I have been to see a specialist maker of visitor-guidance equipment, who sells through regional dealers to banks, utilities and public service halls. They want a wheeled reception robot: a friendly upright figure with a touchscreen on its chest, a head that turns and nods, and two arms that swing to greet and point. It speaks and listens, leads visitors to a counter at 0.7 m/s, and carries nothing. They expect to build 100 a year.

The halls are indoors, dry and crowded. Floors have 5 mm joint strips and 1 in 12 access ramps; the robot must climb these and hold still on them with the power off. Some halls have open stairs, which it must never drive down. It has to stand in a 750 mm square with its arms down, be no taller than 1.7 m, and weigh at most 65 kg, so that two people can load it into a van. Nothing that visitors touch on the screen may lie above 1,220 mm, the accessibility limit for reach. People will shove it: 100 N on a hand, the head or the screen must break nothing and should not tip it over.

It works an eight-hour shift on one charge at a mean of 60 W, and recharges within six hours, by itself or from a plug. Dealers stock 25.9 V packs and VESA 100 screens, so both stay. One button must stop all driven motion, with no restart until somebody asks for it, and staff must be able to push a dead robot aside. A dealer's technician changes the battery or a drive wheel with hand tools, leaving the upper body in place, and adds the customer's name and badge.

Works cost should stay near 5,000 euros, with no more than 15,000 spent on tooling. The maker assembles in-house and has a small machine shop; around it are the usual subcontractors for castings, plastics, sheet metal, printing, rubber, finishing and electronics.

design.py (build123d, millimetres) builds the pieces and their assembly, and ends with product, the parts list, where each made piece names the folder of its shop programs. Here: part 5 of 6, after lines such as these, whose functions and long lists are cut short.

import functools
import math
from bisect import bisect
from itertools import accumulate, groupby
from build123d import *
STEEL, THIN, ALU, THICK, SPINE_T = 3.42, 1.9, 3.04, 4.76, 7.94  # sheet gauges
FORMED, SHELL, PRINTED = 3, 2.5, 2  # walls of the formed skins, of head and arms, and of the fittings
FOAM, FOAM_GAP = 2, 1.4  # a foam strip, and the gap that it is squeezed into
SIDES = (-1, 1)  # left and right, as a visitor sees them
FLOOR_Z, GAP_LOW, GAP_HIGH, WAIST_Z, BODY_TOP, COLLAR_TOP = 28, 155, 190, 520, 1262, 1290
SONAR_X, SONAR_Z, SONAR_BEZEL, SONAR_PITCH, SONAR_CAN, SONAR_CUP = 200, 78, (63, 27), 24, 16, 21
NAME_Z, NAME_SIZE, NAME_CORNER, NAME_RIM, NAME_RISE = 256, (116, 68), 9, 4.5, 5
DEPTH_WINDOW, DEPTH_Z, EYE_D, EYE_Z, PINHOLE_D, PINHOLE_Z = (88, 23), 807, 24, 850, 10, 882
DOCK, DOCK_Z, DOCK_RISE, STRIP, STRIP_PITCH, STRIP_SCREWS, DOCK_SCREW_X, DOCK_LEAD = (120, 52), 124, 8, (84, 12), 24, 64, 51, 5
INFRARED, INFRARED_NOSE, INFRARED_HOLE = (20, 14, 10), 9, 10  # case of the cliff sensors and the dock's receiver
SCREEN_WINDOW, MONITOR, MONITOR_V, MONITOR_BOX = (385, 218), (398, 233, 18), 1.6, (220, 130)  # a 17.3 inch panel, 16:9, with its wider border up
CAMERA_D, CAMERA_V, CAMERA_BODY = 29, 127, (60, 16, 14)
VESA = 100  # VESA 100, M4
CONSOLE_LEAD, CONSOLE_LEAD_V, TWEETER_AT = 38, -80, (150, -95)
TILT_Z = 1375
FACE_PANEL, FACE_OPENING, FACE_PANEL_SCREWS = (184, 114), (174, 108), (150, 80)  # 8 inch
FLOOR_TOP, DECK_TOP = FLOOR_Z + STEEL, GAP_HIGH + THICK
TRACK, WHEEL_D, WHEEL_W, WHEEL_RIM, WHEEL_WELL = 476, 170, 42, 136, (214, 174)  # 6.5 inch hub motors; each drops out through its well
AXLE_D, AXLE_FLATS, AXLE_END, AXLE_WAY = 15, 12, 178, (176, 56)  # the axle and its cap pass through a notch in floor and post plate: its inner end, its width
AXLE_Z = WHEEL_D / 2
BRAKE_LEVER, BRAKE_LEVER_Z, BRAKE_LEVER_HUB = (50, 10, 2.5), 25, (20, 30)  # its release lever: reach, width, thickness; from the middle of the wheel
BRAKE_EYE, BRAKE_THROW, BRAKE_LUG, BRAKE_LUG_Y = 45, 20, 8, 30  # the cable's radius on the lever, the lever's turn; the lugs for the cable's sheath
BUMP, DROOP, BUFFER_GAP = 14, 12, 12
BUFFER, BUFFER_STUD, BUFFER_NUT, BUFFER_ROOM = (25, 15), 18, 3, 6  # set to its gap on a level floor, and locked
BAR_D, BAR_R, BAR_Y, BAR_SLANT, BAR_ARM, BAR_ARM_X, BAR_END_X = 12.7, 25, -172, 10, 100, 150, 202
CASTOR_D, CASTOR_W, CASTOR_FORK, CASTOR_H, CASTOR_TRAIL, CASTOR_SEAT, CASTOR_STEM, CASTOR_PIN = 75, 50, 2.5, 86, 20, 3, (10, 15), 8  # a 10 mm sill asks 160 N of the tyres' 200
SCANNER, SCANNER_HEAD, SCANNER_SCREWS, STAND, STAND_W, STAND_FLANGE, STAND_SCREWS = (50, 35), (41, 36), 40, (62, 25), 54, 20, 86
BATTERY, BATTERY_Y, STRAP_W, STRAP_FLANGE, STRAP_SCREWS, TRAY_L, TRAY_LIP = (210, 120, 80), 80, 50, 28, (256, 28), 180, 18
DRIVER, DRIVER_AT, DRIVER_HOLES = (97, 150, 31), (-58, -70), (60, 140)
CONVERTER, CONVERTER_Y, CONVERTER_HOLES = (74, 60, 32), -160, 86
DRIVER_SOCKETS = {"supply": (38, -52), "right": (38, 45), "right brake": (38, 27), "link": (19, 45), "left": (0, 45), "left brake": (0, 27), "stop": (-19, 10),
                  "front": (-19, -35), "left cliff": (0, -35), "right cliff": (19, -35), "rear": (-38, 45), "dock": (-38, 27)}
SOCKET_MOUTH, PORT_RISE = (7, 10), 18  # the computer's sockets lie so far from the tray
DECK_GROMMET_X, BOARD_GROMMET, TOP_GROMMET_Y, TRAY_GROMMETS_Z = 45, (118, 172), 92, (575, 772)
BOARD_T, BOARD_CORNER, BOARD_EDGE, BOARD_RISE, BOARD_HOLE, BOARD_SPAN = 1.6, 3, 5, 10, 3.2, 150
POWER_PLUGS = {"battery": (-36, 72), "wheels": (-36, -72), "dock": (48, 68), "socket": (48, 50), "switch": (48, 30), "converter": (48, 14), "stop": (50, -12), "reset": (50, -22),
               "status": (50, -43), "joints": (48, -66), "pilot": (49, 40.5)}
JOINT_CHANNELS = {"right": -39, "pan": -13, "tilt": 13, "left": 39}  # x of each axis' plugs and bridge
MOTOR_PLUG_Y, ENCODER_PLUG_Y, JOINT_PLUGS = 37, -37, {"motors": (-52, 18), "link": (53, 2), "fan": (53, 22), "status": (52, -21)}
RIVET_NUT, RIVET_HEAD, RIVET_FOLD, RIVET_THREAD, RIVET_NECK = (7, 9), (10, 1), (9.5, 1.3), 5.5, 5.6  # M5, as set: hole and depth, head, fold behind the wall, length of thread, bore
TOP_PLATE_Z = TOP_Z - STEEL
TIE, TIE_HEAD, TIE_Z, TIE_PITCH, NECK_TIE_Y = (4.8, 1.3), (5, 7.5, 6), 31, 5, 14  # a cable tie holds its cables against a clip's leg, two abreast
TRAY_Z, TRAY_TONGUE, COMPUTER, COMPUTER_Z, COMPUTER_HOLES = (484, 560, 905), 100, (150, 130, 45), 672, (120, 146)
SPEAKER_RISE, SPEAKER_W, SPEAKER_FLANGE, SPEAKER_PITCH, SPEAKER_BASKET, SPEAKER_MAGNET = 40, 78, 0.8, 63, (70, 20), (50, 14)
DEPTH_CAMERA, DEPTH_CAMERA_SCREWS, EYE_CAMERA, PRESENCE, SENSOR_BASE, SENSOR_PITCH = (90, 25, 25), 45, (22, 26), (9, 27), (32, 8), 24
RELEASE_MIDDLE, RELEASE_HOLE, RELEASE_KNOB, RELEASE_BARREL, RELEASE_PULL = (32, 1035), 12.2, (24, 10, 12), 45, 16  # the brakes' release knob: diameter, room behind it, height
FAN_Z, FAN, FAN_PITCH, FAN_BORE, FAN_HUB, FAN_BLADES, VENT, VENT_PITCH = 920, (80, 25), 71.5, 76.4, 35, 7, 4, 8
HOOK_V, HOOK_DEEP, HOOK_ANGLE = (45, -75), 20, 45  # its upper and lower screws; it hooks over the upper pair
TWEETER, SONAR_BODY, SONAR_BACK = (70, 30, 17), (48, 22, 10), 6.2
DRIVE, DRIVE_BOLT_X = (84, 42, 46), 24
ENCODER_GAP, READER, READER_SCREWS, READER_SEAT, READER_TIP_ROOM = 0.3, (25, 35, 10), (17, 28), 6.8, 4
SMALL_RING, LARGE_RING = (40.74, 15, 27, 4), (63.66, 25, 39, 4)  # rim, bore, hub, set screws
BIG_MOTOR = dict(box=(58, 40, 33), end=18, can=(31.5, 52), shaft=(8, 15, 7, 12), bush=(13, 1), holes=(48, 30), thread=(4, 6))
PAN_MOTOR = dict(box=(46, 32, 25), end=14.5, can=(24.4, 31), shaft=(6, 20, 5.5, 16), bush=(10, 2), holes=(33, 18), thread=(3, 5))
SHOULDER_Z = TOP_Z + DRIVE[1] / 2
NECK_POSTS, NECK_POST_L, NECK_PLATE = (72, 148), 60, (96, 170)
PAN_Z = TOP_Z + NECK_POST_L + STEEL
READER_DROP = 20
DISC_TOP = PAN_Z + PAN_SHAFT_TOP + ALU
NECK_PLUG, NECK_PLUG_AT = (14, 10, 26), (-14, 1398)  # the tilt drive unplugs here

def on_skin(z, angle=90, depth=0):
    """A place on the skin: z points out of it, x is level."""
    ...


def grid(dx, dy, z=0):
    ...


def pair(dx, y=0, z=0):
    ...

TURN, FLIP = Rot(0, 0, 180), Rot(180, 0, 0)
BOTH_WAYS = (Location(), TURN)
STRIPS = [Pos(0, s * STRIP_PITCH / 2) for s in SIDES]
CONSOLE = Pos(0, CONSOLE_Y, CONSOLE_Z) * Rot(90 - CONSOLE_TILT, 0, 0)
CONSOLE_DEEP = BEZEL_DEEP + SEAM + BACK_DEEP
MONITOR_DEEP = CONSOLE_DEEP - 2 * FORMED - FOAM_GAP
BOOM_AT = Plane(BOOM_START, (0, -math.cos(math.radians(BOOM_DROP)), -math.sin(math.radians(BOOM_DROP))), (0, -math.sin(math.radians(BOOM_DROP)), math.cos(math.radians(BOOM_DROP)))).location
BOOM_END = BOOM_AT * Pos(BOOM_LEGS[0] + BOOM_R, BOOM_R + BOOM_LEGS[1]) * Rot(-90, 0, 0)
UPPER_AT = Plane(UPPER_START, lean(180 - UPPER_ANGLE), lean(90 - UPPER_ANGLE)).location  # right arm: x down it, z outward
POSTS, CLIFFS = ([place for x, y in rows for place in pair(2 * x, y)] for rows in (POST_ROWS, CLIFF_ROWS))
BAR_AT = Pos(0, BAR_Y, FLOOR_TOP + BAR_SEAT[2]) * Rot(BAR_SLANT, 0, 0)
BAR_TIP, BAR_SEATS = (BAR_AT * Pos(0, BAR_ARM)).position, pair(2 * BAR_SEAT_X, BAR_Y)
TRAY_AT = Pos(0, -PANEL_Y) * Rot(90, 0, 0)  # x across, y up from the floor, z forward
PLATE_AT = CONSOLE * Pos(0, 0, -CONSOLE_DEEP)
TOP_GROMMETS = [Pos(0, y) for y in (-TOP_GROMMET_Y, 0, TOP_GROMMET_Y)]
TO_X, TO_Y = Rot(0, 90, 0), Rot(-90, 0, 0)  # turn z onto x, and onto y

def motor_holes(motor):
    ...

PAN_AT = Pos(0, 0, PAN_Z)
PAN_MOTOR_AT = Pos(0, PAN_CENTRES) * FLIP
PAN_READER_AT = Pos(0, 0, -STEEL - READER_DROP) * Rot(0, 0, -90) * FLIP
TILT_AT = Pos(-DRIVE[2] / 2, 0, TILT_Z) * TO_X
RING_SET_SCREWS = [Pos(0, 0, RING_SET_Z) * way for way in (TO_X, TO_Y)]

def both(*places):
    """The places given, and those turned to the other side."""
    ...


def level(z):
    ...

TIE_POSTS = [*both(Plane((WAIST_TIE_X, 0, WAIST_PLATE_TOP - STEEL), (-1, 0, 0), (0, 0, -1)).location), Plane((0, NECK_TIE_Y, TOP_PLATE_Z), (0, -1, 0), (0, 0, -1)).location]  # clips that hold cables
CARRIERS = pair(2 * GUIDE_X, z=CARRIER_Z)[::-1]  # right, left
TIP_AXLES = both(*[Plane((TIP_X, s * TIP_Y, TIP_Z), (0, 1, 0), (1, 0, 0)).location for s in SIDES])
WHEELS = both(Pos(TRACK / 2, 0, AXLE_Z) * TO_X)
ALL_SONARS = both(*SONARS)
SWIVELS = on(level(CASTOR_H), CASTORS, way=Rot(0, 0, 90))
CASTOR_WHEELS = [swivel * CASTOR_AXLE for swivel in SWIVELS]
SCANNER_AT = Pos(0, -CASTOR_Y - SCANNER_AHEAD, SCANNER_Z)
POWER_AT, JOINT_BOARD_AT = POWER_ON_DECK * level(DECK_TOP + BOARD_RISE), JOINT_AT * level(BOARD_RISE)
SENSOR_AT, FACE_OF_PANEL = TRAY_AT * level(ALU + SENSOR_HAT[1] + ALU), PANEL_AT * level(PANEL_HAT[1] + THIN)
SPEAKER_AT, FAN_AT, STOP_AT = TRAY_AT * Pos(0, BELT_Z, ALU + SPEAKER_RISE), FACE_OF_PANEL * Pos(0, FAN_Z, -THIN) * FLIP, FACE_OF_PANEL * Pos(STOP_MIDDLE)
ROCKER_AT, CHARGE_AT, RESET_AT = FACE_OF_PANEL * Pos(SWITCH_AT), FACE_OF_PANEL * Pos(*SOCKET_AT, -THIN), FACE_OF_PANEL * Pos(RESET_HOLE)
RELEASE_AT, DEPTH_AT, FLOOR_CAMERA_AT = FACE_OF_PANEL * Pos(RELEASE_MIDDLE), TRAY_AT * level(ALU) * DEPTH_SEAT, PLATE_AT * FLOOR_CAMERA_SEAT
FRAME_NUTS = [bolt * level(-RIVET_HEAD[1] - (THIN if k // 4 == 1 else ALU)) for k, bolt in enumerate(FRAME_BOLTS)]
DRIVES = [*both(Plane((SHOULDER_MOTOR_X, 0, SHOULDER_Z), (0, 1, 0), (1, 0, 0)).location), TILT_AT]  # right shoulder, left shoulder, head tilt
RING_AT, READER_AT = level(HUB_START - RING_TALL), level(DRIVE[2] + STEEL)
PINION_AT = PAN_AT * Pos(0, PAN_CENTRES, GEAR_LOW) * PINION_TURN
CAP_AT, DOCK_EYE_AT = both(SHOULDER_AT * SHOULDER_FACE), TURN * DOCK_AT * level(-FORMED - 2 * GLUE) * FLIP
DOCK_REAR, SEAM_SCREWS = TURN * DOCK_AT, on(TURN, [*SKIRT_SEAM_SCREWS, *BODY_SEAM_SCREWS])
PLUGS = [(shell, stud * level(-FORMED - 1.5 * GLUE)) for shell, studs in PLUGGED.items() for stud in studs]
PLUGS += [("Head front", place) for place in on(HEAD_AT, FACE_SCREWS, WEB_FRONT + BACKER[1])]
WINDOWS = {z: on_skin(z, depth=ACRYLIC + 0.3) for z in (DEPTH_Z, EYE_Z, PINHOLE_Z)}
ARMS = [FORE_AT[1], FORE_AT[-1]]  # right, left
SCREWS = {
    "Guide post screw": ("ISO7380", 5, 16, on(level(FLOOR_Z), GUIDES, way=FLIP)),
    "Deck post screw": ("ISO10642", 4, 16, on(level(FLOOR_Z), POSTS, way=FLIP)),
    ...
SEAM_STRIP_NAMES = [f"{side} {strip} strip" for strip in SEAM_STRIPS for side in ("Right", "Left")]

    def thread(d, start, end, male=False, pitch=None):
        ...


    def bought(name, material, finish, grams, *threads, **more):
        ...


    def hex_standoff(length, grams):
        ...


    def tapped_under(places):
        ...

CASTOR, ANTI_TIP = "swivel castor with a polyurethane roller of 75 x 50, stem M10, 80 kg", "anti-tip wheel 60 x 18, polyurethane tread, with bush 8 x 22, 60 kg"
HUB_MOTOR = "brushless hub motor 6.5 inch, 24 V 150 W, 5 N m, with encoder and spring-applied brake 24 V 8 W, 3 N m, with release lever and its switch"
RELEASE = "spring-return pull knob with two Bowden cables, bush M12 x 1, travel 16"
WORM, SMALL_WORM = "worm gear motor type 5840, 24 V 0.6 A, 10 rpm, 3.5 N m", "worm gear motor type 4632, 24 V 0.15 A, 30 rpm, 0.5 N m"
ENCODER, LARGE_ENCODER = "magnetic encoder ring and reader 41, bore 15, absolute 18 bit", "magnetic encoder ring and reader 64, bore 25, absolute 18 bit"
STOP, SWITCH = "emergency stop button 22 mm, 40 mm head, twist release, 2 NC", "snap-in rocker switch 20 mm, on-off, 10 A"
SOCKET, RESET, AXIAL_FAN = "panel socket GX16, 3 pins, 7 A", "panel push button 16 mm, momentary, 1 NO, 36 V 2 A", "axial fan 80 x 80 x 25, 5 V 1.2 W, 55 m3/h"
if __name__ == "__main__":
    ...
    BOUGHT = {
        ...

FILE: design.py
        "Rivet nut": bought("blind rivet nut M5, flat head, sheet 0.5-3, steel", "zinc steel", "zinc steel", 1.96, thread(5, level(-RIVET_NUT[1]), RIVET_THREAD), set=True),
        "Clutch ring": bought("tolerance ring 12 x 12, slips at 6 N m", "spring steel", "spring steel", 0.7, flexible=True),
        "Tilt clutch ring": bought("tolerance ring 12 x 5, slips at 2.5 N m", "spring steel", "spring steel", 0.3, flexible=True),
        "Pan clutch ring": bought("tolerance ring 25 x 8, light, slips at 4 N m", "spring steel", "spring steel", 0.8, flexible=True),
        **{name: bought("cable tie 4.8 x 200, nylon, 220 N", "pa6", "black plastic", 1.4, flexible=True) for name in ("Waist tie", "Neck tie")},
        "Guide bush": bought("linear ball bush 12 x 21 x 57, long, 657 N", "bearing steel", "ground steel", 80),
        "Buffer": bought("rubber buffer 25 x 15, stud M6 x 18, 57 Shore A, 180 N/mm", "rubber", "black rubber", 18, thread(6, level(0), BUFFER_STUD, True)),
        "Baffle seal": bought("self-adhesive foam strip 2 x 2, 360 long", "foam", "black foam", 0.2), "Screen gasket": bought("self-adhesive foam strip 4 x 2, 1230 long", "foam", "black foam", 1.2),
        "Neck connector": bought("wire-to-wire connector, 8 poles, keyed and latched, 5 A", "pa6", "black plastic", 5),
        "Board standoff": hex_standoff(BOARD_RISE, 2.2), "Reader standoff": hex_standoff(READER_DROP, 4.5), "Speaker standoff": hex_standoff(SPEAKER_RISE, 8.9),
        "Neck post": bought("brass standoff M6 x 60, female-female", "brass", "brass", 39, thread(6, level(0), 14), thread(6, level(NECK_POST_L), -14)),
        "Grommet": bought("rubber grommet for a 20 mm hole, 20 x 15, 3.4 mm panel", "rubber", "black rubber", 2.2, flexible=True),
        "Console grommet": bought("rubber grommet for a 30 mm hole, 30 x 24, 3 mm panel", "rubber", "black rubber", 4.5, flexible=True),
        "Deck grommet": bought("rubber grommet for a 40 mm hole, 40 x 32, 4.8 mm panel", "rubber", "black rubber", 8.5, flexible=True),
        "Castor stem": bought(CASTOR, "zinc steel", "zinc steel", 19, thread(10, level(0), CASTOR_STEM[1], True)),
        "Castor fork": bought(CASTOR, "steel", "black paint", 125),
        "Castor wheel": bought(CASTOR, "pa6", "black plastic", 180),
        "Anti-tip bush": bought(ANTI_TIP, "zinc steel", "zinc steel", 13),
        "Anti-tip wheel": bought(ANTI_TIP, "pa6", "black plastic", 45),
        "Hub motor stator": bought(HUB_MOTOR, "steel", "steel", 1600),
        "Hub motor rotor": bought(HUB_MOTOR, "aluminium", "black paint", 1200),
        "Tyre": bought(HUB_MOTOR, "rubber", "black rubber", 400),
        "Brake lever": bought(HUB_MOTOR, "steel", "zinc steel", 14),
        "Drive motor": bought(WORM, "zinc alloy", "zinc alloy", 390, *[thread(4, place, -BIG_MOTOR["thread"][1]) for place in motor_holes(BIG_MOTOR)]),
        "Drive motor shaft": bought(WORM, "steel", "steel", 18.7),
        "Pan motor": bought(SMALL_WORM, "zinc alloy", "zinc alloy", 147, *[thread(3, place, -PAN_MOTOR["thread"][1]) for place in motor_holes(PAN_MOTOR)]),
        "Pan motor shaft": bought(SMALL_WORM, "steel", "steel", 9.7),
        "Encoder reader": bought(ENCODER, "zinc die casting", "zinc", 32),
        "Encoder ring": bought(ENCODER, "mild steel S235", "blackened steel", 112.5, *[thread(4, way * level(SMALL_RING[2] / 2), -6) for way in RING_SET_SCREWS]),
        "Pan encoder reader": bought(LARGE_ENCODER, "zinc die casting", "zinc", 32),
        "Pan encoder ring": bought(LARGE_ENCODER, "mild steel S235", "blackened steel", 254, *[thread(4, way * level(LARGE_RING[2] / 2), -7) for way in RING_SET_SCREWS]),
        "Battery": bought("lithium-ion battery pack 25.9 V 24 Ah, with protection board and thermistor", "PVC", "blue plastic", 3400),
        "Battery pad": bought("self-adhesive foam strip 30 x 6, 50 long", "foam", "black foam", 1.2),
        "Wheel controller": bought("two-channel hub motor driver 24 V 2 x 15 A, RS-485, with stop input, two brake outputs and a sensor bus", "aluminium", "black paint", 430),
        "Converter": bought("DC-DC converter 24 V to 12 V 10 A", "aluminium", "aluminium", 260),
        "Computer": bought("fanless industrial computer 12 V 18 W, with audio amplifier", "aluminium", "black paint", 950),
        "Laser scanner": bought("2D laser scanner 25 m, 5 V 2 W, USB", "PC", "black plastic", 150, *tapped_under(grid(SCANNER_SCREWS, SCANNER_SCREWS))),
        "Sonar": bought("ultrasonic ranging module 5 V 0.1 W, RS-485", "ABS", "light grey plastic", 15),
        "Cliff sensor": bought("infrared cliff sensor 5 V 0.1 W, RS-485", "ABS", "black plastic", 5),
        "Dock receiver": bought("infrared receiver for the dock's beacon, 5 V 0.1 W, RS-485", "ABS", "black plastic", 4),
        **{name: bought("depth camera 5 V 2.5 W, USB", "aluminium", "aluminium", 75, *tapped_under(pair(DEPTH_CAMERA_SCREWS))) for name in ("Depth camera", "Floor camera")},
        "Belly camera": bought("wide-angle camera 5 V 1 W, USB", "ABS", "black plastic", 20, *tapped_under(pair(SENSOR_PITCH))),
        "Presence sensor": bought("time-of-flight presence sensor 940 nm, 5 V 0.1 W, USB", "ABS", "black plastic", 8, *tapped_under(pair(SENSOR_PITCH))),
        "Face camera": bought("face camera 1280 x 720, 5 V 1 W, USB", "ABS", "black plastic", 15),
        "Microphone array": bought("four-microphone array 5 V 0.5 W, USB", "ABS", "black plastic", 18),
        "Touch monitor": bought("frameless touch display module 17.3 inch, 398 x 233, 12 V 15 W, VESA 100", "steel", "#2f8f96 plastic", 2300, *[thread(4, place, 10) for place in grid(VESA, VESA, -MONITOR_DEEP)]),
        "Face panel": bought("LCD module 8 inch, 5 V 3 W", "steel", "white plastic", 260, *tapped_under(grid(*FACE_PANEL_SCREWS))),
        "Loudspeaker": bought("loudspeaker 3 inch, 8 ohm, 10 W", "zinc steel", "black paint", 178),
        "Console speaker": bought("boxed loudspeaker 70 x 30 x 17, 8 ohm, 3 W", "ABS", "black plastic", 30),
        "Stop button body": bought(STOP, "pa6", "black plastic", 14, thread(22, level(-13), 12.5, True, 1.5)),
        "Stop button head": bought(STOP, "pa6", "red plastic", 14),
        "Stop button nut": bought(STOP, "pa6", "grey plastic", 4, thread(22, level(-THIN), -6, pitch=1.5)),
        "Stop button contacts": bought(STOP, "pa6", "grey plastic", 28),
        "Power switch": bought(SWITCH, "pa6", "black plastic", 4.1),
        "Power switch rocker": bought(SWITCH, "pc", "black plastic", 1.6),
        "Charge socket": bought(SOCKET, "zinc alloy, nickel plated", "nickel", 11.7, thread(16, level(0), 11.5, True, 1)),
        "Charge socket nut": bought(SOCKET, "brass, nickel plated", "nickel", 1.4, thread(16, level(0), 2, pitch=1)),
        "Reset button body": bought(RESET, "brass, nickel plated", "nickel", 12, thread(16, level(-18), 17.5, True, 1)),
        "Reset button cap": bought(RESET, "pc", "blue plastic", 0.5),
        "Reset button nut": bought(RESET, "brass, nickel plated", "nickel", 2.8, thread(16, level(0), 3, pitch=1)),
        "Release knob body": bought(RELEASE, "brass, nickel plated", "nickel", 30, thread(12, level(-12), 11.5, True, 1)),
        "Release knob": bought(RELEASE, "pa6", "yellow plastic", 16),
        "Release knob nut": bought(RELEASE, "brass, nickel plated", "nickel", 2, thread(12, level(0), 3, pitch=1)),
        "Fan frame": bought(AXIAL_FAN, "pbt, glass-filled", "black plastic", 43.5),
        "Fan rotor": bought(AXIAL_FAN, "pbt, glass-filled", "dark grey plastic", 30),
    }

    # ============================================================ bodies and joins
    def copies(name, count=1, run=0):
        """The names of count copies: the first so many, or a later run of as many."""
        return [f"{name}-{run * count + k + 1}" for k in range(count)]

    def of(run=0, **counts):
        return [copy for name, count in counts.items() for copy in copies(name.replace("_", " "), count, run)]

    def drive_case(k):
        return of(k, Drive_block=1, Drive_bearing_outer_ring=2, Drive_motor=1, Drive_cap=1, Drive_motor_screw=4, Encoder_reader=1, Reader_screw=2, Drive_bolt=2)

    def drive_output(k):
        return [CLUTCH_RINGS[k], *of(k, Drive_shaft=1, Drive_bearing_inner_ring=2, Drive_motor_shaft=1, Clutch_sleeve=1, Encoder_ring=1, Ring_set_screw=2, Drive_hub=1, Hub_pin=1)]

    HANDS, ENDS, CLUTCH_RINGS = ("right", "left"), ("front", "rear"), of(Clutch_ring=2, Tilt_clutch_ring=1)
    BEZELS = [f"{kind} sonar bezel-{k}" for kind, k in (("Corner", 1), ("Middle", 1), ("Corner", 2), ("Corner", 3), ("Middle", 2), ("Corner", 4))]  # of each sonar
    bodies = {
        "frame": ["Floor plate-1"],
        **{f"{side} carrier": of(k, Wheel_carrier=1, Guide_bush=2, Bush_circlip=4, Spring_washer=2, Hub_motor_stator=1, Axle_cap=1, Axle_cap_screw=4) for k, side in enumerate(HANDS)},
        **{f"{side} wheel": of(k, Hub_motor_rotor=1, Tyre=1) for k, side in enumerate(HANDS)},
        **{f"{side} brake lever": of(k, Brake_lever=1) for k, side in enumerate(HANDS)},
        "anti-roll bar": ["Anti-roll bar-1", *of(Bar_pin=2)], **{f"anti-tip wheel {k}": [f"Anti-tip wheel-{k}"] for k in range(1, 5)},
        **{f"{end} castor": of(k, Castor_fork=1) for k, end in enumerate(ENDS)},
        **{f"{end} roller": of(k, Castor_wheel=1) for k, end in enumerate(ENDS)},
        **{f"{side} arm": [*drive_output(k), *of(k, Arm_hub_screw=4, Upper_arm_outer=1, Upper_arm_inner=1, Arm_screw=4, Hand_screw=2, Forearm_trim=1, Shoulder_cover=1, Shoulder_screw=2, Shoulder_cap=1),
                           *[f"{side.title()} {name}-1" for name in ("arm spine", "hand", "forearm outer", "forearm inner")], *["Elbow button-1"] * k] for k, side in enumerate(HANDS)},
        "pinion": of(Pan_pinion=1, Pinion_set_screw=1, Pan_motor_shaft=1),
        "neck": [*drive_case(2), *of(Pan_shaft=1, Pan_bearing_inner_ring=2, Pan_inner_spacer=1, Neck_connector=1, Pan_gear=1, Pan_clutch_ring=1, Pan_stop_screw=1, Pan_encoder_ring=1, Pan_ring_set_screw=2, Neck_disc=1, Tilt_yoke=1, Yoke_screw=4, Neck_sleeve=1, Sleeve_screw=2)],
        "head": [*drive_output(2), *of(Head_hub_screw=4, Head_bracket=1, Face_panel=1, Face_panel_screw=4, Head_front=1, Face_window=1, Face_rim=1, Crown=1, Microphone_array=1, Insert=2, Crown_screw=2, Face_screw=4,
                                       Left_ear=1, Right_ear=1, Ear_cap=2, Microphone_boom=1, Microphone_tip=1, Head_rear=1, Head_screw=2, Chin_well=1, Nape_well=1, Head_bosses=1), *of(Screw_plug=14)[10:]],
        "fan": ["Fan rotor-1"], "stop button": ["Stop button head-1"], "rocker": ["Power switch rocker-1"], "reset button": ["Reset button cap-1"], "release knob": ["Release knob-1"],
    }

    def joined(how, base, *others):
        return [[other, base, how] for other in others]

    joins = [
        # MIG fillets
        *joined("weld", "Floor plate-1", *of(Castor_bridge=2, Cover_clip=4, Battery_tray=1, Post_plate=2), *copies("Anti-tip lug", 4)),
        *joined("weld", "Foot plate-1", *of(Upright=4)), *joined("weld", "Top plate-1", *of(Upright=4), *of(2, Cover_clip=4), "Cover clip-15"),
        *joined("weld", "Waist plate-1", "Upright-2", "Upright-4", "Cover clip-5", "Cover clip-8", "Cover clip-13"), *joined("weld", "Waist plate-2", "Upright-1", "Upright-3", "Cover clip-6", "Cover clip-7", "Cover clip-14"),
        *joined("press", "Deck-1", *of(Deck_nut=4)), *joined("press", "Electronics tray-1", *of(Tray_nut=8)), *joined("press", "Console cheek-1", *of(Cheek_nut=2)), *joined("press", "Console cheek-2", *of(1, Cheek_nut=2)),
        *joined("press", "Crown-1", *of(Insert=2)), *joined("press", "Dock block-1", *of(Insert=6)[2:]),  # the inserts are melted in
        *[join for k, strip in enumerate(SEAM_STRIP_NAMES) for join in joined("press", f"{strip}-1", *of(3 + k, Insert=2))],
        *[[f"Rivet nut-{k}", f"Upright-{upright}", "stake"] for k, upright in enumerate((1, 2, 1, 2, 4, 3, 4, 3, 1, 1, 2, 2), 1)],
        *[[tie, clip, "tie"] for tie, clip in zip(of(Waist_tie=2, Neck_tie=1), of(4, Cover_clip=3))],
        *[join for k in range(3) for join in joined("press", f"Drive shaft-{k + 1}", *of(k, Drive_bearing_inner_ring=2, Hub_pin=1))],
        *[[f"Hub pin-{k}", f"Drive hub-{k}", "press"] for k in (1, 2, 3)], *joined("press", "Anti-roll bar-1", *of(Bar_pin=2)),
        *joined("press", "Pan shaft-1", *of(Pan_bearing_inner_ring=2)),
        *[join for k in range(3) for join in joined("press", CLUTCH_RINGS[k], *of(k, Drive_shaft=1, Clutch_sleeve=1))], *joined("press", "Pan clutch ring-1", "Pan shaft-1", "Pan gear-1"),
        *[[f"Clutch sleeve-{k}", f"Drive motor shaft-{k}", "glue"] for k in (1, 2, 3)],  # retaining compound takes up the play on the flat
        *joined("snap", "Service panel-1", "Power switch-1"), *[[f"Shoulder cap-{k}", f"Shoulder cover-{k}", "snap"] for k in (1, 2)],
        # acrylic adhesive; sonars, dock receiver, neck connector, face camera, microphones and the console's speakers sit on foam tape
        *[[f"Screw plug-{k}", f"{shell}-1", "glue"] for k, (shell, _) in enumerate(PLUGS, 1)],
        *joined("glue", "Base front-1", *BEZELS[:3]), *joined("glue", "Base rear-1", *BEZELS[3:], "Dock receiver-1"),
        *[[f"Sonar-{k}", bezel, "glue"] for k, bezel in enumerate(BEZELS, 1)],
        *joined("glue", "Battery strap-1", *of(Battery_pad=2)), *joined("glue", "Speaker baffle-1", "Baffle seal-1"), *joined("glue", "Drive block-3", "Neck connector-1"),
        *[[f"{strip}-1", "Skirt front-1" if "skirt" in strip else "Body front-1", "glue"] for strip in SEAM_STRIP_NAMES],
        *joined("glue", "Skirt front-1", "Name frame-1"), *joined("glue", "Name frame-1", "Name plate-1"),
        *joined("glue", "Body front-1", *of(Depth_window=1, Eye_window=1, Pinhole_window=1, Left_socket_half=1, Right_socket_half=1)), *joined("glue", "Body rear-1", *of(1, Left_socket_half=1, Right_socket_half=1)),
        *joined("glue", "Belt front-1", "Buckle grille-1"), *joined("glue", "Buckle grille-1", "Buckle ring-1", "Buckle centre-1"),
        *joined("glue", "Collar front-1", "Body front-1", "Bow tie-1", "Upper collar button-1", "Lower collar button-1"), *joined("glue", "Body rear-1", "Collar rear-1"),
        *joined("glue", "Console bezel-1", *of(Bezel_block=2, Chin_block=2, Camera_window=1, Face_camera=1, Screen_gasket=1)), *joined("glue", "Console back-1", *of(Console_speaker=2)),
        *joined("glue", "Head front-1", "Face window-1", "Face rim-1", "Chin well-1"), *joined("glue", "Head rear-1", "Nape well-1", "Head bosses-1"), *joined("glue", "Crown-1", "Microphone array-1"),
        *joined("glue", "Left ear-1", "Ear cap-1", "Microphone boom-1"), *joined("glue", "Right ear-1", "Ear cap-2"), *joined("glue", "Microphone boom-1", "Microphone tip-1"),
        *joined("glue", "Left forearm inner-1", "Elbow button-1"),
        *[join for k, side in enumerate(HANDS, 1) for join in ([f"Pod trim-{k}", f"Wheel pod-{k}", "glue"], [f"Forearm trim-{k}", f"{side.title()} forearm outer-1", "glue"])],
    ]

    def axis(place, way=(0, 0, 1)):
        return [round(v, 5) for v in (place * Pos(way)).position - place.position]

    def joint(name, kind, base, moves, place, way, **more):
        return {"name": name, "type": kind, "on": base, "moves": moves, "at": list(place.position), "axis": way, **more}

    ACROSS, UPWARD = [-1, 0, 0], [0, 0, 1]  # a positive turn lifts the face, and swings an arm forward
    joints = [
        *[joint(f"{side} suspension", "slide", "frame", f"{side} carrier", CARRIERS[k], UPWARD, range=[-DROOP, BUMP]) for k, side in enumerate(HANDS)],
        *[joint(f"{side} wheel", "hinge", f"{side} carrier", f"{side} wheel", WHEELS[k], [1, 0, 0]) for k, side in enumerate(HANDS)],
        joint("anti-roll bar", "hinge", "frame", "anti-roll bar", BAR_AT, [1, 0, 0], range=[math.degrees(math.asin((BAR_TIP.Z + lift - BAR_AT.position.Z) / BAR_ARM)) - BAR_SLANT for lift in (-DROOP, BUMP)]),
        *[joint(f"{side} brake lever", "hinge", f"{side} carrier", f"{side} brake lever", WHEELS[k], ACROSS, range=[0, BRAKE_THROW]) for k, side in enumerate(HANDS)],
        joint("brake release", "slide", "frame", "release knob", RELEASE_AT, axis(RELEASE_AT), range=[0, RELEASE_PULL], holds_by=["Release knob-1", "Release knob body-1"]),
        *[joint(f"anti-tip wheel {k}", "hinge", "frame", f"anti-tip wheel {k}", axle, [1, 0, 0]) for k, axle in enumerate(TIP_AXLES, 1)],
        *[joint(f"{end} swivel", "hinge", "frame", f"{end} castor", SWIVELS[k], UPWARD) for k, end in enumerate(ENDS)],
        *[joint(f"{end} roller", "hinge", f"{end} castor", f"{end} roller", CASTOR_WHEELS[k], [1, 0, 0]) for k, end in enumerate(ENDS)],
        *[joint(f"{side} shoulder", "hinge", "frame", f"{side} arm", DRIVES[k], ACROSS, range=[-40, 120]) for k, side in enumerate(HANDS)],
        joint("head pan", "hinge", "frame", "neck", PAN_AT, UPWARD, range=[-80, 80]),
        joint("pan pinion", "hinge", "frame", "pinion", PINION_AT, UPWARD),
        joint("head tilt", "hinge", "neck", "head", level(TILT_Z), ACROSS, range=[-15, 40]),
        joint("fan", "hinge", "frame", "fan", FAN_AT, axis(FAN_AT)),  # its own motor turns it
        joint("stop button", "slide", "frame", "stop button", STOP_AT, axis(STOP_AT, (0, 0, -1)), range=[0, 5]),
        joint("power switch", "hinge", "frame", "rocker", ROCKER_AT, axis(ROCKER_AT, (-1, 0, 0)), range=[0, 20]),
        joint("reset button", "slide", "frame", "reset button", RESET_AT, axis(RESET_AT, (0, 0, -1)), range=[0, 2]),
    ]

    # ============================================================ order of assembly
    ABOVE, BELOW, FRONT, BEHIND, RIGHT, LEFT = [0, 0, 1], [0, 0, -1], [0, -1, 0], [0, 1, 0], [1, 0, 0], [-1, 0, 0]

    def fit(names, way, travel):
        return {"put": [names] if isinstance(names, str) else names, "from": way, "travel": travel}

    def group(name, first, *steps):
        return {"group": name, "steps": [{"put": [first]}, *steps]}

    def drive_in(name, first=0, count=None):
        """The steps that put screws in: one for each run of them that points the same way."""
        length, places = SCREWS[name][2:]
        numbers = range(first, first + count if count else len(places))
        return [fit([f"{name}-{k + 1}" for k in run], way, length + 12) for way, run in groupby(numbers, lambda k: axis(places[k]))]

    def plugs_in(name):
        return [fit(f"Screw plug-{k}", axis(place * FLIP), 20) for k, (shell, place) in enumerate(PLUGS, 1) if shell == name]

    def carrier_steps(k):
        rings = of(k, Bush_circlip=4)
        return group(f"{HANDS[k]} carrier", f"Wheel carrier-{k + 1}", fit(of(k, Guide_bush=2), ABOVE, 60), fit(rings[::2], BELOW, 15), fit(rings[1::2], ABOVE, 20))

    def wheel_steps(k):
        return [fit(of(k, Hub_motor_stator=1, Hub_motor_rotor=1, Tyre=1, Brake_lever=1), BELOW, 170), fit(of(k, Axle_cap=1), BELOW, 70), *drive_in("Axle cap screw", 4 * k, 4)]

    def anti_tip_steps(k):
        return [fit(copies("Anti-tip bush", 1, k) + copies("Anti-tip wheel", 1, k), BELOW, 70), *drive_in("Anti-tip bolt", k, 1)]

    def strip_steps(k):
        name, inward = SEAM_STRIP_NAMES[k], (LEFT, RIGHT)[k % 2]
        inserts = [fit(insert, axis(place), 10) for insert, place in zip(of(3 + k, Insert=2), SEAM_SCREWS[2 * k:])]
        return [group(name.lower(), f"{name}-1", *inserts), fit(f"@{name.lower()}", inward, 30)]

    def drive_steps(k):
        out, back = axis(DRIVES[k]), axis(DRIVES[k], (0, 0, -1))
        bearing = lambda n: of(2 * k + n, Drive_bearing_outer_ring=1, Drive_bearing_inner_ring=1)
        return group(f"drive {k + 1}", f"Drive block-{k + 1}",
                     group(f"shaft {k + 1}", f"Drive shaft-{k + 1}", fit(bearing(0), back, 15), fit(bearing(1), out, 60), fit(CLUTCH_RINGS[k], back, 20), fit(of(k, Clutch_sleeve=1), back, 20)),
                     fit(f"@shaft {k + 1}", out, 55), fit(of(k, Drive_motor=1, Drive_motor_shaft=1), back, 25),
                     fit(of(k, Drive_cap=1), out, 50), *drive_in("Drive motor screw", 4 * k, 4), fit(of(k, Encoder_ring=1, Encoder_reader=1), out, 50), *drive_in("Reader screw", 2 * k, 2),
                     *drive_in("Ring set screw", 2 * k, 2), fit(of(k, Drive_hub=1), out, 30), fit(of(k, Hub_pin=1), axis(DRIVES[k] * TO_Y), 30), *[fit("Neck connector-1", BEHIND, 15)] * (k == 2))

    def sonar_steps(first):
        return [step for k in range(first, first + 3) for step in (fit(BEZELS[k], axis(ALL_SONARS[k]), 20), fit(f"Sonar-{k + 1}", axis(ALL_SONARS[k] * FLIP), 30))]

    def arm_steps(k):
        side, upper, fore, outward = HANDS[k].title(), both(UPPER_AT)[k], ARMS[k], (RIGHT, LEFT)[k]
        return [group(f"{HANDS[k]} arm", f"{side} arm spine-1", fit(f"{side} hand-1", FRONT, 70), *drive_in("Hand screw", 2 * k, 2),
                      fit(of(k, Upper_arm_outer=1), axis(upper), 60), fit(of(k, Upper_arm_inner=1), axis(upper * FLIP), 60), *drive_in("Arm screw", 4 * k, 2),
                      fit(f"{side} forearm outer-1", axis(fore), 60), fit(f"{side} forearm inner-1", axis(fore * FLIP), 70), *drive_in("Arm screw", 4 * k + 2, 2),
                      fit(of(k, Forearm_trim=1), axis(fore), 50), *[fit("Elbow button-1", axis(fore * FLIP), 30)] * k),
                fit(f"@{HANDS[k]} arm", outward, 120), *drive_in("Arm hub screw", 4 * k, 4), fit(of(k, Shoulder_cover=1), outward, 150), *drive_in("Shoulder screw", 2 * k, 2), fit(of(k, Shoulder_cap=1), axis(CAP_AT[k]), 20)]

    OUT_OF_SCREEN, INTO_SCREEN = axis(CONSOLE), axis(CONSOLE * FLIP)
    order = [
        group("chassis", "Floor plate-1", fit(of(Castor_bridge=2, Cover_clip=4, Battery_tray=1), ABOVE, 60), fit([*of(Post_plate=2), *copies("Anti-tip lug", 4)], BELOW, 40)), {"put": ["@chassis"]},
        *[step for k in range(4) for step in anti_tip_steps(k)],
        *[fit(of(k, Castor_stem=1, Castor_fork=1, Castor_wheel=1), BELOW, 100) for k in range(2)], fit(of(Castor_nut=2), ABOVE, 25),
        fit(of(Guide_post=4, Deck_post=6), ABOVE, 60), *drive_in("Deck post screw"),
        carrier_steps(0), carrier_steps(1), group("carriers", "Anti-roll bar-1", fit(of(Bar_pin=2), axis(BAR_AT), 20), fit("@right carrier", BEHIND, 30), fit("@left carrier", BEHIND, 30)),
        fit(of(Bar_seat=2), ABOVE, 30), fit("@carriers", ABOVE, 170), fit(of(1, Bar_seat=2), ABOVE, 30), *drive_in("Bar seat screw"),
        *drive_in("Guide post screw"), fit(of(Spring_washer=4), ABOVE, 110), fit(of(Wheel_spring=4), ABOVE, 110),
        fit(of(Battery=1, Wheel_controller=1, Cliff_sensor=8), ABOVE, 170), group("strap", "Battery strap-1", fit(of(Battery_pad=2), BELOW, 100)), fit("@strap", ABOVE, 170),
        group("scanner", "Scanner stand-1", fit("Laser scanner-1", ABOVE, 20), *drive_in("Scanner screw")), fit("@scanner", ABOVE, 130), *drive_in("Chassis screw"),
        fit("Scanner shelf-1", ABOVE, 50), fit("Scanner wall-1", ABOVE, 50),
        group("deck", "Deck-1", fit(of(Deck_nut=4, Buffer_post=2), BELOW, 20), fit(of(Deck_grommet=4), ABOVE, 20), *drive_in("Buffer post screw"),
              *[step for k in (1, 2) for step in (group(f"buffer {k}", f"Buffer-{k}", fit(f"Buffer nut-{k}", ABOVE, 25)), fit(f"@buffer {k}", BELOW, 25))]), fit("@deck", ABOVE, 110),
        *drive_in("Deck screw"), *drive_in("Suspension screw"), *wheel_steps(0), *wheel_steps(1), fit(of(Converter=1, Skirt_bracket=4, Board_standoff=6), ABOVE, 80), *drive_in("Deck fitting screw"),
        fit("Power board-1", ABOVE, 40), *drive_in("Board screw", 0, 6),
        group("frame", "Foot plate-1", fit(of(Upright=4), ABOVE, 30), fit(of(Waist_plate=2), ABOVE, 700), fit(of(1, Cover_clip=4), ABOVE, 60), fit("Top plate-1", ABOVE, 30),
              fit(of(4, Cover_clip=2), FRONT, 80), fit(of(5, Cover_clip=2), BEHIND, 80), fit(of(4, Cover_clip=3), BELOW, 60)),
        fit("@frame", ABOVE, 100), *[fit(f"Rivet nut-{k}", axis(place), 20) for k, place in enumerate(FRAME_NUTS, 1)], *drive_in("Foot bolt"), fit(of(Grommet=3), ABOVE, 20),
        group("tray", "Electronics tray-1", fit(of(Tray_nut=4), FRONT, 10), fit(of(1, Tray_nut=4), BEHIND, 10), fit([*of(Grommet=5)[3:], *of(Speaker_standoff=4)], FRONT, 50), fit([*of(Board_standoff=10)[6:], "Computer-1"], BEHIND, 15),
              group("sensors", "Sensor bracket-1", fit(of(Depth_camera=1, Belly_camera=1, Presence_sensor=1), FRONT, 20), *drive_in("Sensor screw")), fit("@sensors", FRONT, 60), *drive_in("Tray screw"),
              fit("Loudspeaker-1", FRONT, 60), fit("Speaker baffle-1", FRONT, 30), *drive_in("Speaker screw"), fit("Baffle seal-1", FRONT, 15), fit("Joint board-1", BEHIND, 20), *drive_in("Board screw", 6)),
        fit("@tray", FRONT, 150), *drive_in("Frame bolt", 0, 4),
        *[step for k, inward in enumerate((RIGHT, LEFT)) for step in (group(f"cheek {k + 1}", f"Console cheek-{k + 1}", fit(of(k, Cheek_nut=2), inward, 10)), fit(f"@cheek {k + 1}", FRONT, 150))],
        *drive_in("Frame bolt", 8),
        fit(of(Neck_post=4), ABOVE, 20), *drive_in("Neck post screw", 0, 4),
        *[step for k in range(2) for step in (drive_steps(k), fit(f"@drive {k + 1}", ABOVE, 100), *drive_in("Drive bolt", 2 * k, 2))],
        group("pan", "Neck plate-1", fit(of(Pan_motor=1, Pan_motor_shaft=1), ABOVE, 25), *drive_in("Pan motor screw"), fit("Pan housing-1", ABOVE, 35), *drive_in("Pan housing screw"),
              fit(of(Pan_bearing_outer_ring=1, Pan_bearing_inner_ring=1), ABOVE, 70), fit(of(Pan_spacer=1, Pan_inner_spacer=1), ABOVE, 65), fit(of(1, Pan_bearing_outer_ring=1, Pan_bearing_inner_ring=1), ABOVE, 40), fit("Bore circlip-1", ABOVE, 30),
              group("pan shaft", "Pan shaft-1", *drive_in("Pan stop screw")), fit("@pan shaft", ABOVE, 120), fit("Pan clutch ring-1", BELOW, 45), fit("Pan gear-1", BELOW, 55), fit("Pan pinion-1", BELOW, 45), *drive_in("Pinion set screw"),
              fit(of(Reader_standoff=2), BELOW, 45), fit(of(Pan_encoder_ring=1, Pan_encoder_reader=1), BELOW, 30), *drive_in("Reader screw", 6), *drive_in("Pan ring set screw"),
              fit("Neck disc-1", ABOVE, 20), fit("Tilt yoke-1", ABOVE, 20), *drive_in("Yoke screw")),
        fit("@pan", ABOVE, 80), *drive_in("Neck post screw", 4),
        fit("Neck sleeve-1", ABOVE, 135), *drive_in("Sleeve screw"), drive_steps(2), fit("@drive 3", ABOVE, 100), *drive_in("Drive bolt", 4),
        group("head bracket", "Head bracket-1", fit("Face panel-1", FRONT, 20), *drive_in("Face panel screw")), fit("@head bracket", RIGHT, 200), *drive_in("Head hub screw"),
        group("face", "Head front-1", *plugs_in("Head front"), fit("Chin well-1", BEHIND, 70), fit("Face window-1", FRONT, 15), fit("Face rim-1", FRONT, 15),
              group("crown", "Crown-1", fit(of(Microphone_array=1, Insert=2), BELOW, 45)), fit("@crown", ABOVE, 30), *drive_in("Crown screw")),
        fit("@face", FRONT, 130), *drive_in("Face screw"), fit(of(Left_ear=1, Right_ear=1), BEHIND, 130),
        group("back of the head", "Head rear-1", fit(of(Nape_well=1, Head_bosses=1), FRONT, 110)), fit("@back of the head", BEHIND, 120), *drive_in("Head screw"),
        fit("Ear cap-1", LEFT, 15), fit("Ear cap-2", RIGHT, 15),
        group("microphone", "Microphone boom-1", fit("Microphone tip-1", axis(BOOM_END), 20)), fit("@microphone", axis(BOOM_AT, (1, 0, 0)), 40),
        group("service panel", "Service panel-1", fit(of(Stop_button_body=1, Stop_button_head=1), BEHIND, 25), fit("Stop button nut-1", FRONT, 60), fit("Stop button contacts-1", FRONT, 60),
              fit(of(Power_switch=1, Power_switch_rocker=1), BEHIND, 30), fit("Charge socket-1", FRONT, 70), fit("Charge socket nut-1", BEHIND, 20),
              fit(of(Reset_button_body=1, Reset_button_cap=1), BEHIND, 35), fit("Reset button nut-1", FRONT, 70),
              fit(of(Release_knob_body=1, Release_knob=1), BEHIND, 55), fit("Release knob nut-1", FRONT, 70), fit(of(Fan_frame=1, Fan_rotor=1), FRONT, 70), *drive_in("Fan screw")),
        fit("@service panel", BEHIND, 80), *drive_in("Frame bolt", 4, 4), {"put": of(Waist_tie=2, Neck_tie=1), "in_place": "tied"},  # all is plugged in and tried before the skins go on
        group("front base cover", "Base front-1", *plugs_in("Base front"), *sonar_steps(0)), fit("@front base cover", FRONT, 350),
        group("rear base cover", "Base rear-1", *plugs_in("Base rear"), *sonar_steps(3), fit("Dock receiver-1", FRONT, 20),
              fit("Dock block-1", BEHIND, 20), *drive_in("Dock screw"), fit(of(Insert=6)[2:], BEHIND, 10), fit(of(Contact_strip=2), BEHIND, 10), *drive_in("Strip screw")),
        fit("@rear base cover", BEHIND, 350), *drive_in("Cover screw", 0, 8),
        *[step for k, way in enumerate((RIGHT, LEFT)) for step in (group(f"pod {k + 1}", f"Wheel pod-{k + 1}", fit(f"Pod trim-{k + 1}", way, 40)), fit(f"@pod {k + 1}", way, 50), *drive_in("Pod screw", 2 * k, 2))],
        group("front skirt", "Skirt front-1", *strip_steps(0), *strip_steps(1)), fit("@front skirt", FRONT, 360), fit("Skirt rear-1", BEHIND, 350), *drive_in("Seam screw", 0, 4), *drive_in("Cover screw", 8, 8),
        fit("Name frame-1", axis(on_skin(NAME_Z)), 30), fit("Name plate-1", axis(on_skin(NAME_Z)), 20),
        group("front shell", "Body front-1", *plugs_in("Body front"), *[fit(name, axis(WINDOWS[z]), 15) for name, z in (("Depth window-1", DEPTH_Z), ("Eye window-1", EYE_Z), ("Pinhole window-1", PINHOLE_Z))],
              *[step for k in range(2, 6) for step in strip_steps(k)], fit("Left socket half-1", LEFT, 60), fit("Right socket half-1", RIGHT, 60), fit("Collar front-1", ABOVE, 100), fit(of(Bow_tie=1, Upper_collar_button=1, Lower_collar_button=1), FRONT, 30)),
        fit("@front shell", FRONT, 280), *drive_in("Cover screw", 16, 6),
        group("console", "Console back-1", fit(of(Console_speaker=2), OUT_OF_SCREEN, 25), fit("Touch monitor-1", OUT_OF_SCREEN, 50),
              group("console plate", "Console plate-1", fit("Console grommet-1", OUT_OF_SCREEN, 20), fit("Floor camera-1", axis(FLOOR_CAMERA_AT), 20), *drive_in("Floor camera screw")),
              fit("@console plate", INTO_SCREEN, 20), *drive_in("Monitor screw"),
              group("bezel", "Console bezel-1", fit(of(Bezel_block=2, Chin_block=2, Camera_window=1), INTO_SCREEN, 50), fit(of(Screen_gasket=1, Face_camera=1), INTO_SCREEN, 50)),
              fit("@bezel", OUT_OF_SCREEN, 60), *drive_in("Console screw")),
        *drive_in("Hook screw", 0, 2), fit("@console", axis(CONSOLE * Rot(HOOK_ANGLE - 90, 0, 0)), 60), *drive_in("Hook screw", 2),
        fit("Ledge-1", BELOW, 80), *drive_in("Ledge screw"),
        group("rear shell", "Body rear-1", *plugs_in("Body rear"), fit("Left socket half-2", RIGHT, 60), fit("Right socket half-2", LEFT, 60), fit("Collar rear-1", ABOVE, 60)),
        fit("@rear shell", BEHIND, 200), *drive_in("Seam screw", 4), *drive_in("Cover screw", 22),
        group("buckle", "Belt front-1", fit("Buckle grille-1", FRONT, 20), fit(of(Buckle_ring=1, Buckle_centre=1), FRONT, 15)), fit("@buckle", FRONT, 150), fit("Belt rear-1", BEHIND, 150), *drive_in("Belt screw"),
        *arm_steps(0), *arm_steps(1),
    ]

    # ============================================================ cables
    def cable(d, colour, *corners, bend=3.3):
        """Straight runs with a bend of so many diameters at each corner; a corner lies on the frame, or is (body, point)."""
        owners, points = zip(*[(c[0], Vector(c[1])) if len(tuple(c)) == 2 else ("frame", Vector(c)) for c in corners])
        ways = [(b - a).normalized() for a, b in zip(points, points[1:])]
        through = [(owners[0], points[0], ways[0])]
        for owner, corner, before, after in zip(owners[1:], points[1:], ways, ways[1:]):
            back = max(bend * d * math.tan(math.radians(before.get_angle(after)) / 2), 2)
            through += [(owner, corner - before * back, before), (owner, corner + after * back, after)]
        return {"d": d, "finish": f"{colour} rubber", "through": [[owner, [round(v, 2) for v in point], [round(v, 3) for v in way]] for owner, point, way in (*through, (owners[-1], points[-1], ways[-1]))]}

    def spots(place, *points):
        return [(place * Pos(point)).position for point in points]

    def power_plug(name, rise):
        return spots(POWER_AT * Pos(POWER_PLUGS[name]), (0, 0, BOARD_T), (0, 0, rise))

    def joint_plug(at, rise):
        return spots(JOINT_BOARD_AT * Pos(at), (0, 0, BOARD_T), (0, 0, rise))

    def riser(side, dx, y, top):
        """Up through a grommet of the deck."""
        return [(side * DECK_GROMMET_X + dx, y, z) for z in (GAP_LOW, top)]

    def tied(post, cell):
        """Up through one of the places in a cable tie."""
        return spots(TIE_POSTS[post], *[(TIE_PITCH * (cell // 2 + 0.5), TIE_PITCH * (cell % 2 - 0.5), TIE_Z + dz) for dz in (25, -8)])

    def mast(side, dx, y, cell, *tops):
        """Up through the tie at the waist."""
        return [*tied(side < 0, cell), *[riser(side, dx, y, top)[1] for top in tops]]

    def trunk(side, dx, y, cell, *tops):
        """Up through the deck and the tie at the waist."""
        return [*riser(side, dx, y, 260), *mast(side, dx, y, cell, *tops)]

    def sinker(side, dx, dy, top, low):
        """Down through the deck beside the power board."""
        return [(side * BOARD_GROMMET[0] + dx, BOARD_GROMMET[1] + dy, z) for z in (top, low)]

    def computer_port(x, end, z):
        """The last corner before the computer, and its socket in the upper (1) or lower (-1) face."""
        return spots(TRAY_AT, (x, z, -PORT_RISE), (x, COMPUTER_Z + end * COMPUTER[1] / 2, -PORT_RISE))

    def through_tray(k, dx, dz, x):
        """From before the tray through its lower (0) or upper (1) grommet to the computer."""
        z = TRAY_GROMMETS_Z[k] + dz
        return [*spots(TRAY_AT, (dx, z, 23), (dx, z, -PORT_RISE)), computer_port(x, 2 * k - 1, z)[1]]

    def through_top(k, dx, dy, top):
        """Up through the front (0), middle (1) or rear (2) grommet of the top plate."""
        return spots(TOP_GROMMETS[k], (dx, dy, TOP_PLATE_Z - 35), (dx, dy, top))

    def axis_lead(name, encoder):
        x = JOINT_CHANNELS[name]
        start = joint_plug((x, ENCODER_PLUG_Y), 55) if encoder else joint_plug((x, MOTOR_PLUG_Y), 30)
        return [*start, (start[1].X, start[1].Y, 960)]

    def tags(place, motor, *points):
        """Points beside a worm motor's tags, and the tags."""
        return spots(place * Pos(motor["end"] - motor["box"][0] - motor["can"][1] - 6, 0, -motor["box"][2] / 2), *points)

    def sleeve(place, size, *points):
        return spots(place * Pos(size[0] / 2 + ENCODER_GAP + READER[0] + 4, 0, READER[2] / 2), *points, (0, 0, 0))

    def up_the_neck(dx, dy, top=22):
        return [*tied(2, 2 * (dy < 0) + (dx < 0)), (dx, dy, TOP_PLATE_Z - 6), ("neck", (dx, dy, DISC_TOP + top))]

    def riding(body, points):
        return [(body, point) for point in points]

    def to_console(x, past, dx, dv, *inside):
        """Up past the joint board's edge, and over the tray."""
        return [*computer_port(x, 1, 757)[::-1], *spots(TRAY_AT, (past, 783, -PORT_RISE), (past, 970, -PORT_RISE)), *spots(PLATE_AT * Pos(dx, CONSOLE_LEAD_V + dv), (0, 0, -35), *inside)]

    def to_head(x):
        return [*computer_port(x, 1, 765)[::-1], (x / 2, 10, 775), (x / 12, 10, 1000)]

    def tilt_loop(x, y, z):
        """Up behind the tilt drive, and in a free bow through the back of the head: the slack for the whole tilt."""
        return [*riding("neck", [(x, 30, 1335), (x, 33, 1385)]), ("head", (x, y, z))]

    def neck_plug(dx, end, far):
        """The last corner before the neck connector, and its upper (1) or lower (-1) end."""
        return [(NECK_PLUG_AT[0] + dx, (DRIVE[1] + NECK_PLUG[1]) / 2, NECK_PLUG_AT[1] + end * (NECK_PLUG[2] / 2 + d)) for d in (far, 0)]

    def sonar_lead(k, side):
        return spots(ALL_SONARS[k], *[(8 * side, 0, -SONAR_BACK - SONAR_BODY[2] - d) for d in (13, 0)])

    def sonar_end(k, side):
        """A middle sonar's leads leave at its ends, clear of the castor."""
        return spots(ALL_SONARS[k], *[(side * (SONAR_BODY[0] / 2 + d), 0, -SONAR_BACK - SONAR_BODY[2] / 2) for d in (0, 15)])

    def cliff_lead(k, side, rise=20):
        return spots(level(FLOOR_TOP + INFRARED[2]) * CLIFFS[k], (4 * side, 0, rise), (4 * side, 0, 0))

    def bowden(side, s, dx, y, cell):
        """From the release knob down the mast, round the back of a tyre: the sheath ends at the brake's lug, and the wire in it at the lever."""
        eye = lambda body, back: (f"{side} {body}", (s * (TRACK / 2 + BRAKE_LEVER_Z + BRAKE_LEVER[2] / 2), back, AXLE_Z + BRAKE_EYE))
        knob = spots(RELEASE_AT, *[(-2.6 * s, 0, -RELEASE_BARREL - d) for d in (0, 55)])
        down = [(s * 40, 18, 860), *tied(s < 0, cell)[::-1], *[(s * DECK_GROMMET_X + dx, y, z) for z in (260, 150)], (s * 190, 125, 150)]
        lug = eye("carrier", BRAKE_LUG_Y + BRAKE_LUG / 2)
        way = [knob[1], *down, eye("carrier", 125)]
        return [cable(5, "black", knob[0], *way, lug, bend=7), cable(1.6, "grey", ("release knob", knob[0]), *way, eye("brake lever", 0), bend=7 * 5 / 1.6)]

    def controller_port(name, z):
        return spots(Pos(DRIVER_AT) * Pos(DRIVER_SOCKETS[name]), (0, 0, z), (0, 0, FLOOR_TOP + DRIVER[2]))

    PANEL_IN = CONSOLE_DEEP - FORMED - FOAM_GAP - MONITOR[2]

    # Rails. Battery, 25.9 V 24 Ah: through the power board's 30 A fuse to everything.
    # Charge socket and dock strips, 29.4 V 6 A: each through a pair of Schottky diodes, then a shunt and a 10 A fuse. With the robot on (1.9 A) a flat pack fills in 5.9 h.
    # Motor rail, 25.9 V, 20 A peak: through two relays in series. The first closes, a small relay fills the rail through a resettable fuse and a resistor, and the second closes half a second later.
    # It feeds the wheel controller (2 x 7.5 A peak, and the brakes, 2 x 0.3 A) and, through a 7.5 A fuse, the joint board (3 bridges limited to 1.3 A, the pan's to 0.3 A).
    # The joint board looks for a welded contact at each start; it can keep the first relay open, or the second together with the small one.
    # Stop: all four coils hang on the power switch, the stop button's first contact and a latching relay. The button cuts all six motors at once, and they stay cut until the reset button is pressed.
    # Its second contact opens the wheel controller's stop input. Without current the wheels' brakes close: 70 N, against 49 on a 5 degree ramp, and 1.2 m/s2, to which the controller keeps too. The worms hold by themselves.
    # The knob beside the stop button opens both brakes by cable while it is held out, with the battery flat too, and the robot is wheeled by hand. A switch on each lever, wired in the brake's lead, then bars the drive.
    # The joint board senses the motor rail, and drops its targets when that falls. The charger's plug bridges the socket's third pin to minus: live or dead, it drops the latch and keeps the first relay open.
    # Logic rail: a 7.5 A fuse, the power switch, the converter; 12 V 10 A for computer, monitor and the joint board's 5 V 1 A regulator (encoders, fan). USB from the computer, 5 V.
    # Hub motors (phases, Hall sensors, encoder, brake): wheel controller. Six sonars, eight cliff sensors and the dock's receiver: its sensor bus, in five chains.
    # Stair edges: 0.7 m/s is allowed only over floor that the floor camera sees, 1.1 m ahead against a stop of 0.27 m. Otherwise, and in tight turns, the wheel controller keeps to 0.3 m/s, backward to 0.15;
    # its cliff sensors then stop the robot in 52 and 17 mm, 50 ms of delay included. After a reversal or a turn on the spot it keeps to 0.1 m/s until the leading castor trails, and stops in 9 mm.
    # Shoulder, pan and tilt motors, their encoders, the fan, and the power board's status lead (battery, dock, socket, charge current, latch): joint board.
    # The encoders are absolute (SSI) and sit behind the clutches, so a joint knows its place after it has been forced with the power off.
    # Scanner, cameras, presence sensor, microphones, both screens and the speakers: computer, which commands wheel controller and joint board over RS-485.
    cables = [
        cable(7, "red", *power_plug("battery", 50), *sinker(1, 5, 0, 255, 80), (60, BOARD_GROMMET[1], 80), (60, BATTERY_Y + BATTERY[1] / 2, 80)),
        cable(7, "red", *power_plug("wheels", 50), *sinker(-1, 0, 0, 255, 135), (-BOARD_GROMMET[0], 0, 135), *controller_port("supply", 115)),
        cable(7, "black", *controller_port("right", 105)[::-1], (15, 6, 105), (100, 6, 105), ("right carrier", (140, 0, AXLE_Z)), ("right carrier", (AXLE_END, 0, AXLE_Z))),
        cable(7, "black", *controller_port("left", 105)[::-1], (-105, 0, 105), ("left carrier", (-140, 0, AXLE_Z)), ("left carrier", (-AXLE_END, 0, AXLE_Z))),
        *[cable(3, "blue", *controller_port(f"{side} brake", 90)[::-1], (s * 100, -8, 100), *riding(f"{side} carrier", [(s * 140, -5, AXLE_Z), (s * AXLE_END, -5, AXLE_Z)])) for side, s in zip(HANDS, (1, -1))],
        *[cable(3, colour, *[p + Vector(0, 2.5 * s, 0) for p in power_plug("dock", 36)], *sinker(1, -7, 3 * s, 241, DOCK_Z + 4 * s), (60, 225, DOCK_Z + 4 * s), *spots(DOCK_REAR * strip, (0, 0, -35), (0, 0, DOCK_RISE)))
          for s, colour, strip in zip(SIDES, ("black", "red"), STRIPS)],
        cable(5, "red", *power_plug("converter", 55), (15, -80, 211), (15, CONVERTER_Y + CONVERTER[1] / 2, 211)),
        cable(5, "red", *power_plug("socket", 65), *mast(1, -9, 3, 5, 930), *spots(CHARGE_AT, (0, -2, -70), (0, -2, -12))),
        cable(2.5, "blue", *power_plug("pilot", 72), *mast(1, -14, 3, 7, 935), *spots(CHARGE_AT, (0, 3.8, -76), (0, 3.8, -12))),
        *bowden("right", 1, 0, 0, 4), *bowden("left", -1, -7, 9, 5),
        cable(5, "red", *power_plug("switch", 65), *mast(1, 7, 3, 1, 940), *spots(ROCKER_AT, (0, 0, -70), (0, 0, -22))),
        cable(4, "yellow", *power_plug("stop", 65), *mast(1, -5, -8, 2, 990), *spots(STOP_AT, (-5, 0, -85), (-5, 0, -47))),
        cable(4, "blue", *power_plug("reset", 65), *mast(1, 0, 8, 3, 945), *spots(RESET_AT, (0, 0, -70), (0, 0, -24))),
        cable(4, "yellow", *controller_port("stop", 125)[::-1], *trunk(-1, -8, 0, 0, 990), *spots(STOP_AT, (5, 0, -85), (5, 0, -47))),
        cable(5, "red", *power_plug("joints", 75), *mast(1, 5, -8, 0, 800), *joint_plug(JOINT_PLUGS["motors"], 45)[::-1]),
        cable(5, "grey", *power_plug("status", 65), *mast(-1, -5, -8, 4, 770), *joint_plug(JOINT_PLUGS["status"], 45)[::-1]),
        cable(5, "red", (-15, CONVERTER_Y + CONVERTER[1] / 2, 211), (-15, -85, 211), (-35, -15, 280), *tied(1, 2), *computer_port(-18, -1, 560)),
        cable(4, "grey", *controller_port("link", 120)[::-1], *trunk(-1, 0, 6, 3), *computer_port(-6, -1, 560)),
        cable(4, "grey", (0, SCANNER_AT.position.Y + SCANNER[0] / 2, 132), (0, -150, 132), (-45, -50, 132), *trunk(-1, 0, -6, 1), *computer_port(18, -1, 560)),
        cable(3.5, "grey", *controller_port("front", 96)[::-1], (-140, -160, 96), *sonar_lead(0, -1)),
        cable(3.5, "grey", *controller_port("rear", 80)[::-1], (-150, 30, 70), (-150, 160, SONAR_Z), *sonar_lead(5, 1)),
        *[cable(3.5, "grey", *sonar_end(middle, s), (way * Pos(s * 140, -298, SONAR_Z)).position, *sonar_lead(middle + s, -s)) for middle, way in zip((1, 4), BOTH_WAYS) for s in SIDES],
        cable(3.5, "grey", *controller_port("dock", 92)[::-1], (-130, 20, 66), (-130, 195, 66), (-90, 240, DOCK_Z), *spots(DOCK_EYE_AT, (0, 0, 28), (0, 0, INFRARED[2]))),
        *[lead for k, (side, s) in enumerate(zip(HANDS[::-1], SIDES)) for lead in (
            cable(3, "grey", *controller_port(f"{side} cliff", 85)[::-1], (s * 95, -175, 85), *cliff_lead(k, -s)),
            cable(3, "grey", *cliff_lead(k, s)[::-1], (s * 188, -240, 60), (s * 188, -118, 60), *cliff_lead(k + 2, -s)),
            cable(3, "grey", *cliff_lead(k + 2, s, 50)[::-1], (s * 166, -118, 92), (s * 166, -55, 92), (s * 166, -20, 55), (s * 166, 118, 55), *cliff_lead(k + 4, -s)),
            cable(3, "grey", *cliff_lead(k + 4, s, 35)[::-1], (s * 188, 118, 76), (s * 188, 245, 60), *cliff_lead(k + 6, 0)))],
        cable(4, "grey", *joint_plug(JOINT_PLUGS["link"], 28), (-30, -34, 775), *computer_port(-6, 1, 757)),
        cable(3, "black", *joint_plug(JOINT_PLUGS["fan"], 30), *spots(FAN_AT, (54, 0, 80), (54, 0, 12), (FAN[0] / 2 - 0.2, 0, 12))),
        cable(3, "black", *spots(SPEAKER_AT, (3, SPEAKER_MAGNET[0] / 2 + 8, -SPEAKER_BASKET[1])), *through_tray(0, 3, 0, 6)),
        cable(4, "grey", *spots(DEPTH_AT * level(12), (DEPTH_CAMERA[0] / 2, 0), (62, 0), (62, -36)), *through_tray(1, 3, -3, 6)),
        *[cable(3, "grey", *spots(SENSOR_AT * Pos(0, z, 4), (s * SENSOR_BASE[0] / 2, 0), (s * 70, 0), (s * 70, 778 - z)), *through_tray(1, s * 3, 3, s * 18)) for s, z in ((1, EYE_Z), (-1, PINHOLE_Z))],
        cable(7, "black", *to_console(-66, -72, 0, 0, (0, 0, PANEL_IN))),
        cable(4, "grey", *computer_port(66, 1, 757)[::-1], *spots(TRAY_AT, (78, 783, -PORT_RISE), (78, 964, -PORT_RISE), (72, 964, 110)), *spots(FLOOR_CAMERA_AT * level(12), (66, 0), (DEPTH_CAMERA[0] / 2, 0))),
        cable(3, "grey", *to_console(54, 72, 7, 7, (0, 0, 14), (115, 2, 14), (115, 185, 14), (15, 200, 14), (15, 200, CONSOLE_DEEP - FORMED - CAMERA_BODY[2]))),
        *[cable(3, "black", *to_console(s * 42, s * 65, s * 8, -6, (0, 0, 13), (s * (TWEETER_AT[0] - TWEETER[0] / 2 - 8), -9, 13))) for s in SIDES],
        cable(4, "red", *axis_lead("right", False), *through_top(0, 3.5, 0, SHOULDER_Z + 10), *tags(DRIVES[0], BIG_MOTOR, (0, BIG_MOTOR["can"][0] / 3, -25), (0, BIG_MOTOR["can"][0] / 3, 0))),
        cable(4, "red", *axis_lead("left", False), *through_top(2, -3.5, 0, SHOULDER_Z + 10), *tags(DRIVES[1], BIG_MOTOR, (0, BIG_MOTOR["can"][0] / 3, -25), (0, BIG_MOTOR["can"][0] / 3, 0))),
        cable(4.5, "black", *axis_lead("right", True), *through_top(2, 2, -3, SHOULDER_Z + 2), *sleeve(DRIVES[0] * READER_AT, SMALL_RING, (43, 0, -45), (24, 0, 0))),
        cable(4.5, "black", *axis_lead("left", True), *through_top(0, -2, -3, SHOULDER_Z + 2), *sleeve(DRIVES[1] * READER_AT, SMALL_RING, (43, 0, -45), (24, 0, 0))),
        cable(3, "red", *axis_lead("pan", False), *through_top(2, 2, 3.5, PAN_Z - 14), *tags(PAN_AT * PAN_MOTOR_AT, PAN_MOTOR, (10, -42, 22), (0, -30, 0), (0, -PAN_MOTOR["can"][0] / 3, 0))),
        cable(4.5, "black", *axis_lead("pan", True), *through_top(0, -2, 3, PAN_Z - STEEL - READER_DROP - READER[2] / 2), *sleeve(PAN_AT * PAN_READER_AT, LARGE_RING)),
        cable(3, "red", *axis_lead("tilt", False), *up_the_neck(-3, 3, 17), *riding("neck", [(-17, 26, 1328), *neck_plug(-3, -1, 20)])),
        cable(4.5, "black", *axis_lead("tilt", True), *up_the_neck(3, -3, 14), *riding("neck", [(-11, 26, 1326), *neck_plug(3, -1, 20)])),
        cable(3, "red", *riding("neck", [*neck_plug(-3, 1, 25)[::-1], *tags(TILT_AT, BIG_MOTOR, (0, 30, 0), (0, BIG_MOTOR["can"][0] / 3, 0))])),
        cable(4.5, "black", *riding("neck", [*neck_plug(3, 1, 18)[::-1], (20, 26, 1429), (14, 26, 1307), *sleeve(TILT_AT * READER_AT, SMALL_RING, (18, 0, 0))])),
